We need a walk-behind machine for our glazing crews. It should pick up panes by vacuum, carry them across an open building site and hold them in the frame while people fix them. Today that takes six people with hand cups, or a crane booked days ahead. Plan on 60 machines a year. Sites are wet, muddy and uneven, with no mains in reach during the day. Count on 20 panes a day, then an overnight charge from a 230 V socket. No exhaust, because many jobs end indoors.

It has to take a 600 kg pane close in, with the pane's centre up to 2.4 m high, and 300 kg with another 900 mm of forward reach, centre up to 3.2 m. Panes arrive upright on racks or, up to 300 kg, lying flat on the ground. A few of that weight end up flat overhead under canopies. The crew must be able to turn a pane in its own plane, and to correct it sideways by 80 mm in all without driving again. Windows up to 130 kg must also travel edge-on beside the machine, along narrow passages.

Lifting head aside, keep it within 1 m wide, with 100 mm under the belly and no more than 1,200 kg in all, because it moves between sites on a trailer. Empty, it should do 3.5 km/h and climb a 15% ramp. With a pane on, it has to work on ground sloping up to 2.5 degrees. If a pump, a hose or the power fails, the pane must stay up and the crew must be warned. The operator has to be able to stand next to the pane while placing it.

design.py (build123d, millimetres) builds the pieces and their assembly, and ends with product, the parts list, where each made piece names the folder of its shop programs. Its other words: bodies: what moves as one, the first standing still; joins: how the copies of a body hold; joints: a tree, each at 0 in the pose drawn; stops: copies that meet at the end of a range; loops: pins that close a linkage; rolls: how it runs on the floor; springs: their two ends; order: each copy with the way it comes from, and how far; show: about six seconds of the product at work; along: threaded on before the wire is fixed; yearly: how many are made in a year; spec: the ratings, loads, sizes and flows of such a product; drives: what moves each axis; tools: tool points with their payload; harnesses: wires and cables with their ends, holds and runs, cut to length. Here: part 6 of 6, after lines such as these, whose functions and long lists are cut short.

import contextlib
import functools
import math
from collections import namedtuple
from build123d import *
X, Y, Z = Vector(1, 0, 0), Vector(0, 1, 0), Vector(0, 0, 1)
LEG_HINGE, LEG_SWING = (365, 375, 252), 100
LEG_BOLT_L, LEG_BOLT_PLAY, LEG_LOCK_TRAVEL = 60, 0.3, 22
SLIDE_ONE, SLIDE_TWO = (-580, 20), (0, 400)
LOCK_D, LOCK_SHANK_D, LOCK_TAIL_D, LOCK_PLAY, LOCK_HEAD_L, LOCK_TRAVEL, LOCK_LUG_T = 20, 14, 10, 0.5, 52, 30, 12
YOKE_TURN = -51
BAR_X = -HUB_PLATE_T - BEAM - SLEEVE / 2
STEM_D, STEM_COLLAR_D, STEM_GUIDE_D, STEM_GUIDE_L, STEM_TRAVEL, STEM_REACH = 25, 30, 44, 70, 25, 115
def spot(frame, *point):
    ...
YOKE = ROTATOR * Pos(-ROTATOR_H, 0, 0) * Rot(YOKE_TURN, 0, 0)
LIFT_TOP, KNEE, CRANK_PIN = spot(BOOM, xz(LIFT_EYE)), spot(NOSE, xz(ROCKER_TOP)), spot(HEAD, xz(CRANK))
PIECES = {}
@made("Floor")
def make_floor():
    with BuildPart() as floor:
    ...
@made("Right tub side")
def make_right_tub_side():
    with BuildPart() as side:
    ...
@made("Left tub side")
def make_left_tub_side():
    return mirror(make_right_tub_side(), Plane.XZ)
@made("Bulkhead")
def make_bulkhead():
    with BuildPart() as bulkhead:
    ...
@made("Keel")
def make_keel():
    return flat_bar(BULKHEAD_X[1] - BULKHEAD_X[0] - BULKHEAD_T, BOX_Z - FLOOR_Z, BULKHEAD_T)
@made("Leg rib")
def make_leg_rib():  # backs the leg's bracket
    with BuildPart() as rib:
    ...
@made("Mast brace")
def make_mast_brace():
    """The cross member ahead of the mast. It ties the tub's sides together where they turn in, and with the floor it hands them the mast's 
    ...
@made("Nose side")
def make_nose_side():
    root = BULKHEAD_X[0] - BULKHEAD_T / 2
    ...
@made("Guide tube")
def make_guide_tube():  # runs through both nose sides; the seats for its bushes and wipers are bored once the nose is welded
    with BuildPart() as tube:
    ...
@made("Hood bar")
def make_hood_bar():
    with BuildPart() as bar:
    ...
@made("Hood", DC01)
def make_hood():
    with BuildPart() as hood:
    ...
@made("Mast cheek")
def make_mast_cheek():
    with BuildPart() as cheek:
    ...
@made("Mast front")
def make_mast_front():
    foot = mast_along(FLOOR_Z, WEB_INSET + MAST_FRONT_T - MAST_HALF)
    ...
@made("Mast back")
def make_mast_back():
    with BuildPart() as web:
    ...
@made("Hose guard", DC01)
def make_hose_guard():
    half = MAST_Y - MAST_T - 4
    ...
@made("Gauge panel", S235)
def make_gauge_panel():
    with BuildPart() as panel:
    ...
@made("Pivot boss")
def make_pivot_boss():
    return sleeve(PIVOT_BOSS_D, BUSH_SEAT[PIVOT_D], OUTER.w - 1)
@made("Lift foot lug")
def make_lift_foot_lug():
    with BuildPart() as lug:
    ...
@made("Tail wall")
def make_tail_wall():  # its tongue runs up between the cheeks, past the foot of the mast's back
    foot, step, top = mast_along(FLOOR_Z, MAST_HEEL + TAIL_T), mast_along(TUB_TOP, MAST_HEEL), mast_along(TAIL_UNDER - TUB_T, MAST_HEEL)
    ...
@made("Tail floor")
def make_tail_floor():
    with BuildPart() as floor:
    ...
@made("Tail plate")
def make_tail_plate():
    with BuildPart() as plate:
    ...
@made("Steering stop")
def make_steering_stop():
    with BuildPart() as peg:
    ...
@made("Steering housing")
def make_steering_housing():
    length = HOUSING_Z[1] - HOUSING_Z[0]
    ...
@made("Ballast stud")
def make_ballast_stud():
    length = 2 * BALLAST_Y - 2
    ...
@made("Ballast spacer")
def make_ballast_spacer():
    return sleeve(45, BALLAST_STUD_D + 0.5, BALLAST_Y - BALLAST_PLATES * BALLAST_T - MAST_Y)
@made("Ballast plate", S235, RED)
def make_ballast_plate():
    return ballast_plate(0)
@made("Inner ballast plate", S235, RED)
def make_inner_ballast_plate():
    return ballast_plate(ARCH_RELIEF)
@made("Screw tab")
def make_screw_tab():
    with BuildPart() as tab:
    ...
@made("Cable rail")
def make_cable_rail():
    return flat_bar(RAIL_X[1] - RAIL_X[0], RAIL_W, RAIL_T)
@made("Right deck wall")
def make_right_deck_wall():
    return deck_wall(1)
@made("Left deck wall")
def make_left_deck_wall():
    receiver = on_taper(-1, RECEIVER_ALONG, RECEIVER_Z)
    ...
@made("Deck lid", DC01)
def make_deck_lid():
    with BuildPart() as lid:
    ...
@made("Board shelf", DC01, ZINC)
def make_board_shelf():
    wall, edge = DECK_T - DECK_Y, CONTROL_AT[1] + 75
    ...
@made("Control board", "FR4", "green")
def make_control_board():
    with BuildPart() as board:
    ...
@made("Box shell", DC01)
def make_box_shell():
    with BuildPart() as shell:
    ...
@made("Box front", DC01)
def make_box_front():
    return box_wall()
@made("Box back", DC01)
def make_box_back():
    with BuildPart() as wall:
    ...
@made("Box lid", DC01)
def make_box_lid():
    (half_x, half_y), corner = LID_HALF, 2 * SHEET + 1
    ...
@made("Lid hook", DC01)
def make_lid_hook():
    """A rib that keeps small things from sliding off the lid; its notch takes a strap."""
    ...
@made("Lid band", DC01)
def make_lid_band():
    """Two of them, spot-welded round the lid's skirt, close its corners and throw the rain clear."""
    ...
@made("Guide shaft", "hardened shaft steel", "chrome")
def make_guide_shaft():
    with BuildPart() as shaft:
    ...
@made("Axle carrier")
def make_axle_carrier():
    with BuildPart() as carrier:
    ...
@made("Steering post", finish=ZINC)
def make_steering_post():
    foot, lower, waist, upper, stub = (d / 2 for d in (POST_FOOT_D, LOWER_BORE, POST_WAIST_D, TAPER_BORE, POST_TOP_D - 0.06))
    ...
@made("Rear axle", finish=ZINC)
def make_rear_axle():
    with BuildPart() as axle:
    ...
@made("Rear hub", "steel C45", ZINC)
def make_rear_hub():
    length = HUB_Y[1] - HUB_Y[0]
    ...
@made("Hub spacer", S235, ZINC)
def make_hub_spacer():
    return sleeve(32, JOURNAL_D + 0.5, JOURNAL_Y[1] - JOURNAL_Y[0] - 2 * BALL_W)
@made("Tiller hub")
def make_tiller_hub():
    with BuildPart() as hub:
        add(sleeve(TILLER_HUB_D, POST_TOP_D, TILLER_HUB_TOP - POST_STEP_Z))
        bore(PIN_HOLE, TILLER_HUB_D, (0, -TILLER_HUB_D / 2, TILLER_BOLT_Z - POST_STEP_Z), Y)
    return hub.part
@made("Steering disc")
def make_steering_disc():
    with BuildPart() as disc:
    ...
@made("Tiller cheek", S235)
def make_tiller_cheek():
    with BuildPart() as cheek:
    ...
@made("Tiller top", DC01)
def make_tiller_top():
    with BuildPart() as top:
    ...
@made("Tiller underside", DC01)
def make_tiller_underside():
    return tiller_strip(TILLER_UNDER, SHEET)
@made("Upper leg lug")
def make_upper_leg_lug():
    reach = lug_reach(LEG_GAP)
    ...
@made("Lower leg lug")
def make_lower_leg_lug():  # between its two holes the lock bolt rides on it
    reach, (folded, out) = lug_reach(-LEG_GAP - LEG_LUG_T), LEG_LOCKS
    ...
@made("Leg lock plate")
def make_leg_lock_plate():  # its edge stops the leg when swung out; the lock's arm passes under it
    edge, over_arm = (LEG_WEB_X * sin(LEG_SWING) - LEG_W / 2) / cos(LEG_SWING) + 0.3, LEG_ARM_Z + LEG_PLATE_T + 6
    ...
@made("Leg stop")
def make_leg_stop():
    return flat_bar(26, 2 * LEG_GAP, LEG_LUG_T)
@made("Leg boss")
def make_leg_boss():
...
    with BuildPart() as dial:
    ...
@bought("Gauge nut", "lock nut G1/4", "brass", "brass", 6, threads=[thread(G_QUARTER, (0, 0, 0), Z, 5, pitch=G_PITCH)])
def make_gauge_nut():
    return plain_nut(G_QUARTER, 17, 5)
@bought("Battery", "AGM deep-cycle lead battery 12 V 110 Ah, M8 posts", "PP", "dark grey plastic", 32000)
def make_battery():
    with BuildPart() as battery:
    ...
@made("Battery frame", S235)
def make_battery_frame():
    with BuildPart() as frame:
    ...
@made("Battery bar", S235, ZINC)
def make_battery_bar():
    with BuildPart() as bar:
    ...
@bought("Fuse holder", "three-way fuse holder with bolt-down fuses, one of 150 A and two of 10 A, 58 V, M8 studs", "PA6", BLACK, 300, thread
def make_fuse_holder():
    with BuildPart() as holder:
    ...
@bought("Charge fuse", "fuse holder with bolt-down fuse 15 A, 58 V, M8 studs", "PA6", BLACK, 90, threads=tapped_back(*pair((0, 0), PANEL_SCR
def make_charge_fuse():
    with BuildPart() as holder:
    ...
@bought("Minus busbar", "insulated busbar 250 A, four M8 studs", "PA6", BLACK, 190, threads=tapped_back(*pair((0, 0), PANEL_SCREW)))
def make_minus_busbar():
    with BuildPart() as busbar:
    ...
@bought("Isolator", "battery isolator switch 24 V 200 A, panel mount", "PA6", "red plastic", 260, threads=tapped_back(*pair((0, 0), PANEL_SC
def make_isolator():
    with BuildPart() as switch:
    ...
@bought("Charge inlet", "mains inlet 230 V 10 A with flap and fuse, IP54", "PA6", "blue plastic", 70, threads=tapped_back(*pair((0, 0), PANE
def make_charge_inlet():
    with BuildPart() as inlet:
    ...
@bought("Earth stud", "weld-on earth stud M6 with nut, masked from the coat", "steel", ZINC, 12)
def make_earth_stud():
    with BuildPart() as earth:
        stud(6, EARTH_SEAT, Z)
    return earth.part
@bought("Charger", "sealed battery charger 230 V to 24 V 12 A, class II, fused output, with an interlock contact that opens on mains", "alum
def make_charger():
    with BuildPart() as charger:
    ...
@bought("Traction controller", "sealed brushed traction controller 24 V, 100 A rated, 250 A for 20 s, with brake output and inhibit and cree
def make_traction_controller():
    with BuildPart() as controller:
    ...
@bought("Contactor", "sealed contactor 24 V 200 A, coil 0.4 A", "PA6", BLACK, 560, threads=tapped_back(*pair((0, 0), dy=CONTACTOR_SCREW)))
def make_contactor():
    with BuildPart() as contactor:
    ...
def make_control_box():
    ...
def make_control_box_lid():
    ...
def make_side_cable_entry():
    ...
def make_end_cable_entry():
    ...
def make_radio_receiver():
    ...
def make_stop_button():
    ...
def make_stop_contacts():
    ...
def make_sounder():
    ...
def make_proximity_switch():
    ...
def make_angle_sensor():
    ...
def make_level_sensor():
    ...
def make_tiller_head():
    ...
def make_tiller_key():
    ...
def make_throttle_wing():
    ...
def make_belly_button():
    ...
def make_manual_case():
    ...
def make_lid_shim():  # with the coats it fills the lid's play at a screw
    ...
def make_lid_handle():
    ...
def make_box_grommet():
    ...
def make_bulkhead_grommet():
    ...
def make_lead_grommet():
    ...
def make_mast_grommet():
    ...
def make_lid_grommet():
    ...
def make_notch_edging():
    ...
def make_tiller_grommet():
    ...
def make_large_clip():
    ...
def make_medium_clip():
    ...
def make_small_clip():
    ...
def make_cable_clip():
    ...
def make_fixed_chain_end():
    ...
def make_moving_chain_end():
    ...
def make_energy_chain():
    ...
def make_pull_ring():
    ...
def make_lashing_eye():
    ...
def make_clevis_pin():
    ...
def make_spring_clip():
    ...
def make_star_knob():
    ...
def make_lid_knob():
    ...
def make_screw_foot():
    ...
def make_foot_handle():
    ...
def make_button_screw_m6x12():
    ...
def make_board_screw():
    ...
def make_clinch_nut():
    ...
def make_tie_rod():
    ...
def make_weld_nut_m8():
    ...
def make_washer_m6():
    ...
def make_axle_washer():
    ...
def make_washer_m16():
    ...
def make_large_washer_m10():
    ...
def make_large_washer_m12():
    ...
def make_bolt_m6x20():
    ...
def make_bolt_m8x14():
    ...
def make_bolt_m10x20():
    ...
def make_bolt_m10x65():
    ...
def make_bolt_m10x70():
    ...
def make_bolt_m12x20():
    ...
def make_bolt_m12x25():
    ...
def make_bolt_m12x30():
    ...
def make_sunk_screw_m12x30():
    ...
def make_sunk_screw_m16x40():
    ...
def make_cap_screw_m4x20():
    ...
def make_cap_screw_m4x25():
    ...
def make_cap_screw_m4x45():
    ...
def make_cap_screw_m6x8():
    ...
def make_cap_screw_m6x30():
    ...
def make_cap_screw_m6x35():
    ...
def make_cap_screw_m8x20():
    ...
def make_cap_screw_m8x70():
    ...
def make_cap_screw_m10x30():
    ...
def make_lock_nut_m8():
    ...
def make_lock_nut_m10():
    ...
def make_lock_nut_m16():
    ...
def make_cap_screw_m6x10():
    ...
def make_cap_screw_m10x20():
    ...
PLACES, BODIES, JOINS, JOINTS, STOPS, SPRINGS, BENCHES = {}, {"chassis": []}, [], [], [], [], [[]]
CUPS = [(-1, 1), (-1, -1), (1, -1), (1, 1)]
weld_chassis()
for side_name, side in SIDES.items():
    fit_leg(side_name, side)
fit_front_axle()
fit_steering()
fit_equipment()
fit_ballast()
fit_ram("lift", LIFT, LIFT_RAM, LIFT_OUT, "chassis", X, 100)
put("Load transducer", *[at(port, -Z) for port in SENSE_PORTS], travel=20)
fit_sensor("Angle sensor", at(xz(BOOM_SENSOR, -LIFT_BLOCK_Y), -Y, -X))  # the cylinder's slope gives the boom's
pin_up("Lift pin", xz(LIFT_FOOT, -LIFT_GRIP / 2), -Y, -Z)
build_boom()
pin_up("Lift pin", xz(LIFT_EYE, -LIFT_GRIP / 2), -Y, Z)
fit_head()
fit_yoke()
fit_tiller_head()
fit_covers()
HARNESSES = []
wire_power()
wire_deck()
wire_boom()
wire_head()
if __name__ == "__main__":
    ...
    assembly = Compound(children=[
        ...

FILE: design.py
        *[place * make_control_box() for place in PLACES["Control box"]],  # Control box
        *[place * make_control_box_lid() for place in PLACES["Control box lid"]],  # Control box lid
        *[place * make_side_cable_entry() for place in PLACES["Side cable entry"]],  # Side cable entry
        *[place * make_end_cable_entry() for place in PLACES["End cable entry"]],  # End cable entry
        *[place * make_radio_receiver() for place in PLACES["Radio receiver"]],  # Radio receiver
        *[place * make_stop_button() for place in PLACES["Stop button"]],  # Stop button
        *[place * make_stop_contacts() for place in PLACES["Stop contacts"]],  # Stop contacts
        *[place * make_sounder() for place in PLACES["Sounder"]],  # Sounder
        *[place * make_proximity_switch() for place in PLACES["Proximity switch"]],  # Proximity switch
        *[place * make_angle_sensor() for place in PLACES["Angle sensor"]],  # Angle sensor
        *[place * make_level_sensor() for place in PLACES["Level sensor"]],  # Level sensor
        *[place * make_tiller_head() for place in PLACES["Tiller head"]],  # Tiller head
        *[place * make_tiller_key() for place in PLACES["Tiller key"]],  # Tiller key
        *[place * make_throttle_wing() for place in PLACES["Throttle wing"]],  # Throttle wing
        *[place * make_belly_button() for place in PLACES["Belly button"]],  # Belly button
        *[place * make_manual_case() for place in PLACES["Manual case"]],  # Manual case
        *[place * make_lid_shim() for place in PLACES["Lid shim"]],  # Lid shim
        *[place * make_lid_handle() for place in PLACES["Lid handle"]],  # Lid handle
        *[place * make_box_grommet() for place in PLACES["Box grommet"]],  # Box grommet
        *[place * make_bulkhead_grommet() for place in PLACES["Bulkhead grommet"]],  # Bulkhead grommet
        *[place * make_lead_grommet() for place in PLACES["Lead grommet"]],  # Lead grommet
        *[place * make_mast_grommet() for place in PLACES["Mast grommet"]],  # Mast grommet
        *[place * make_lid_grommet() for place in PLACES["Lid grommet"]],  # Lid grommet
        *[place * make_notch_edging() for place in PLACES["Notch edging"]],  # Notch edging
        *[place * make_tiller_grommet() for place in PLACES["Tiller grommet"]],  # Tiller grommet
        *[place * make_large_clip() for place in PLACES["Large clip"]],  # Large clip
        *[place * make_medium_clip() for place in PLACES["Medium clip"]],  # Medium clip
        *[place * make_small_clip() for place in PLACES["Small clip"]],  # Small clip
        *[place * make_cable_clip() for place in PLACES["Cable clip"]],  # Cable clip
        *[place * make_fixed_chain_end() for place in PLACES["Fixed chain end"]],  # Fixed chain end
        *[place * make_moving_chain_end() for place in PLACES["Moving chain end"]],  # Moving chain end
        *[place * make_energy_chain() for place in PLACES["Energy chain"]],  # Energy chain
        *[place * make_pull_ring() for place in PLACES["Pull ring"]],  # Pull ring
        *[place * make_lashing_eye() for place in PLACES["Lashing eye"]],  # Lashing eye
        *[place * make_clevis_pin() for place in PLACES["Clevis pin"]],  # Clevis pin
        *[place * make_spring_clip() for place in PLACES["Spring clip"]],  # Spring clip
        *[place * make_star_knob() for place in PLACES["Star knob"]],  # Star knob
        *[place * make_lid_knob() for place in PLACES["Lid knob"]],  # Lid knob
        *[place * make_screw_foot() for place in PLACES["Screw foot"]],  # Screw foot
        *[place * make_foot_handle() for place in PLACES["Foot handle"]],  # Foot handle
        *[place * make_button_screw_m6x12() for place in PLACES["Button screw M6x12"]],  # Button screw M6x12
        *[place * make_board_screw() for place in PLACES["Board screw"]],  # Board screw
        *[place * make_clinch_nut() for place in PLACES["Clinch nut"]],  # Clinch nut
        *[place * make_tie_rod() for place in PLACES["Tie rod"]],  # Tie rod
        *[place * make_weld_nut_m8() for place in PLACES["Weld nut M8"]],  # Weld nut M8
        *[place * make_washer_m6() for place in PLACES["Washer M6"]],  # Washer M6
        *[place * make_axle_washer() for place in PLACES["Axle washer"]],  # Axle washer
        *[place * make_washer_m16() for place in PLACES["Washer M16"]],  # Washer M16
        *[place * make_large_washer_m10() for place in PLACES["Large washer M10"]],  # Large washer M10
        *[place * make_large_washer_m12() for place in PLACES["Large washer M12"]],  # Large washer M12
        *[place * make_bolt_m6x20() for place in PLACES["Bolt M6x20"]],  # Bolt M6x20
        *[place * make_bolt_m8x14() for place in PLACES["Bolt M8x14"]],  # Bolt M8x14
        *[place * make_bolt_m10x20() for place in PLACES["Bolt M10x20"]],  # Bolt M10x20
        *[place * make_bolt_m10x65() for place in PLACES["Bolt M10x65"]],  # Bolt M10x65
        *[place * make_bolt_m10x70() for place in PLACES["Bolt M10x70"]],  # Bolt M10x70
        *[place * make_bolt_m12x20() for place in PLACES["Bolt M12x20"]],  # Bolt M12x20
        *[place * make_bolt_m12x25() for place in PLACES["Bolt M12x25"]],  # Bolt M12x25
        *[place * make_bolt_m12x30() for place in PLACES["Bolt M12x30"]],  # Bolt M12x30
        *[place * make_sunk_screw_m12x30() for place in PLACES["Sunk screw M12x30"]],  # Sunk screw M12x30
        *[place * make_sunk_screw_m16x40() for place in PLACES["Sunk screw M16x40"]],  # Sunk screw M16x40
        *[place * make_cap_screw_m4x20() for place in PLACES["Cap screw M4x20"]],  # Cap screw M4x20
        *[place * make_cap_screw_m4x25() for place in PLACES["Cap screw M4x25"]],  # Cap screw M4x25
        *[place * make_cap_screw_m4x45() for place in PLACES["Cap screw M4x45"]],  # Cap screw M4x45
        *[place * make_cap_screw_m6x8() for place in PLACES["Cap screw M6x8"]],  # Cap screw M6x8
        *[place * make_cap_screw_m6x30() for place in PLACES["Cap screw M6x30"]],  # Cap screw M6x30
        *[place * make_cap_screw_m6x35() for place in PLACES["Cap screw M6x35"]],  # Cap screw M6x35
        *[place * make_cap_screw_m8x20() for place in PLACES["Cap screw M8x20"]],  # Cap screw M8x20
        *[place * make_cap_screw_m8x70() for place in PLACES["Cap screw M8x70"]],  # Cap screw M8x70
        *[place * make_cap_screw_m10x30() for place in PLACES["Cap screw M10x30"]],  # Cap screw M10x30
        *[place * make_lock_nut_m8() for place in PLACES["Lock nut M8"]],  # Lock nut M8
        *[place * make_lock_nut_m10() for place in PLACES["Lock nut M10"]],  # Lock nut M10
        *[place * make_lock_nut_m16() for place in PLACES["Lock nut M16"]],  # Lock nut M16
        *[place * make_cap_screw_m6x10() for place in PLACES["Cap screw M6x10"]],  # Cap screw M6x10
        *[place * make_cap_screw_m10x20() for place in PLACES["Cap screw M10x20"]],  # Cap screw M10x20
    ])

PAYLOAD = 600  # boom drawn in: one figure for a load chart
# The load limiter takes the lift cylinder's force as piston pressure less 0.69 of rod pressure. It works its setting out from the angles of boom and head,
# at 105% of the chart, and chooses the chart by the reach, swing lock and leg lock switches; a dead sensor gives the lowest.
# Until the yoke carries eight cups, no chart may go above 300 kg, whatever the table says.
# State                           Legs     Chart    Reads           Tips on a slope of
# boom in, head locked straight   out      600 kg   69 to 123 bar   16 degrees
#                                 folded   600 kg                   7.9, with the boom kept below 20 degrees
# boom out, head locked straight  out      340 kg   73 to 113 bar   9.2; further in the same moment, up to the 600 kg setting
#                                 folded   340 kg                   7.9, with the boom kept below 20 degrees
# head swung aside or unlocked    out      300 kg   43 to 61 bar    17; the boom stays in, and the swing pin within 3 degrees of plumb
#                                 folded   150 kg   41 bar          7.3, with the boom kept level or lower
# In overload, or with a pane on a slope of more than 3 degrees, the sounder warns, and the machine only lowers, draws in and creeps.
# Lowering ends 16 degrees below level, before the piston meets its cap, so the oil always carries the boom; in the last degree nothing may add reach.

product = {
    "name": "Outdoor vacuum glazing robot, 600 kg",
    "yearly": 60,
    "pieces": PIECES,
    "bodies": BODIES,
    "joins": JOINS,
    "joints": JOINTS,
    "stops": STOPS,
    "springs": SPRINGS,
    "loops": [
        {"between": ["lift rod", "outer boom"], "at": list(LIFT_TOP), "axis": [0, 1, 0]},
        {"between": ["link", "tilt bracket"], "at": list(CRANK_PIN), "axis": [0, 1, 0]},
        {"between": ["tilt rod", "rocker"], "at": list(KNEE), "axis": [0, 1, 0]},
    ],
    # Cylinders are rated at 200 bar and peak at 210: lift with the boom level, the others pulling. Tilt is given for an upright pane with the boom fully up;
    # at the low end of its range it gives 3160 N m, and the full load asks 2770 there. The wheels' peak takes 230 A.
    # One motor turns both front wheels through the differential, and one valve feeds both telescope cylinders in sequence: a drive each
    "drives": [
        {"joint": "left front wheel", "by": ["Transaxle-1", "Half shaft-1"], "rated": 175, "peak": 400, "speed": 288, "brake": True},
        {"joint": "right front wheel", "by": ["Transaxle-1", "Half shaft-2"], "rated": 175, "peak": 400, "speed": 288, "brake": True},
        {"joint": "side shift", "by": ["Shift barrel-1", "Shift rod-1"], "rated": 9800, "peak": 10200, "speed": 10, "brake": True},
        {"joint": "lift", "by": ["Lift barrel-1", "Lift rod-1"], "rated": 30600, "peak": 32200, "speed": 1.8, "brake": True},
        {"joint": "first stage", "by": ["First stage rod-1", "First stage barrel-1"], "rated": 25000, "peak": 26300, "speed": 25, "brake": True},
        {"joint": "second stage", "by": ["Second stage barrel-1", "Second stage rod-1"], "rated": 25000, "peak": 26300, "speed": 25, "brake": True},
        {"joint": "tilt", "by": ["Tilt barrel-1", "Tilt rod-1"], "rated": 5100, "peak": 5350, "speed": 5, "brake": True},
        {"joint": "rotation", "by": ["Slewing housing-1", "Slewing ring-1"], "rated": 700, "peak": 1000, "speed": 9, "brake": True},
    ],
    "tools": [{"on": "Yoke beam-1", "at": list(spot(YOKE, X * (BAR_X - STEM_GUIDE_L / 2 - STEM_REACH - 50))), "payload_kg": PAYLOAD}],
    "rolls": {"along": [-1, 0, 0], "wheels": [["left front wheel", "Tyre-1"], ["right front wheel", "Tyre-2"], ["left rear wheel", "Tyre-3"], ["right rear wheel", "Tyre-4"]]},
    "harnesses": HARNESSES,
    "order": BENCHES[0],
    "show": [
        {"move": {"left leg lock": LEG_LOCK_TRAVEL, "right leg lock": LEG_LOCK_TRAVEL}, "seconds": 0.1},
        {"move": {"rotation": -YOKE_TURN, "lift": -16, "tilt": -69.5, "left leg": LEG_SWING, "right leg": LEG_SWING}, "seconds": 1.1},
        {"move": {"lift": 8, "tilt": -3.5, "first stage": SLIDE_ONE[0], "left leg lock": 0, "right leg lock": 0}, "seconds": 1},
        *[move for swing, roll in ((90, 500), (0, 700)) for move in (
            {"move": {"swing lock": LOCK_TRAVEL}, "seconds": 0.1}, {"move": {"head swing": swing}, "seconds": 0.6}, {"move": {"swing lock": 0, "roll": roll}, "seconds": 0.4})],
        {"move": {"lift": 35, "tilt": -30, "first stage": SLIDE_ONE[1], "rotation": 90 - YOKE_TURN}, "seconds": 1},
        {"move": {"second stage": 350, "side shift": 40}, "seconds": 0.6},
        {"move": {"tilt": 59, "second stage": 0}, "seconds": 0.7},
        {"move": {"lift": 0, "tilt": 0, "first stage": 0, "rotation": 0, "side shift": 0, "steering": 35}, "seconds": 1},
    ],
    "spec": {
        "grams": 1000000,
        "volts": 24,
        "flows": [{"of": "hydraulic oil", "bar": bar, "bore": 5, **{mouth: list(spot(PLACES["Pipe union"][k], Z * (UNION_L - 2))) for mouth, k in zip(("in", "out"), unions)}}
                  for bar, unions in ((210, (3, 0)), (10, (1, 4)))],
        "loads": [{"on": f"Cup plate-{number}", "newtons": round(PAYLOAD * 9.81 / len(CUPS)), "way": [0, 0, -1]} for number in range(1, len(CUPS) + 1)],
    },
}
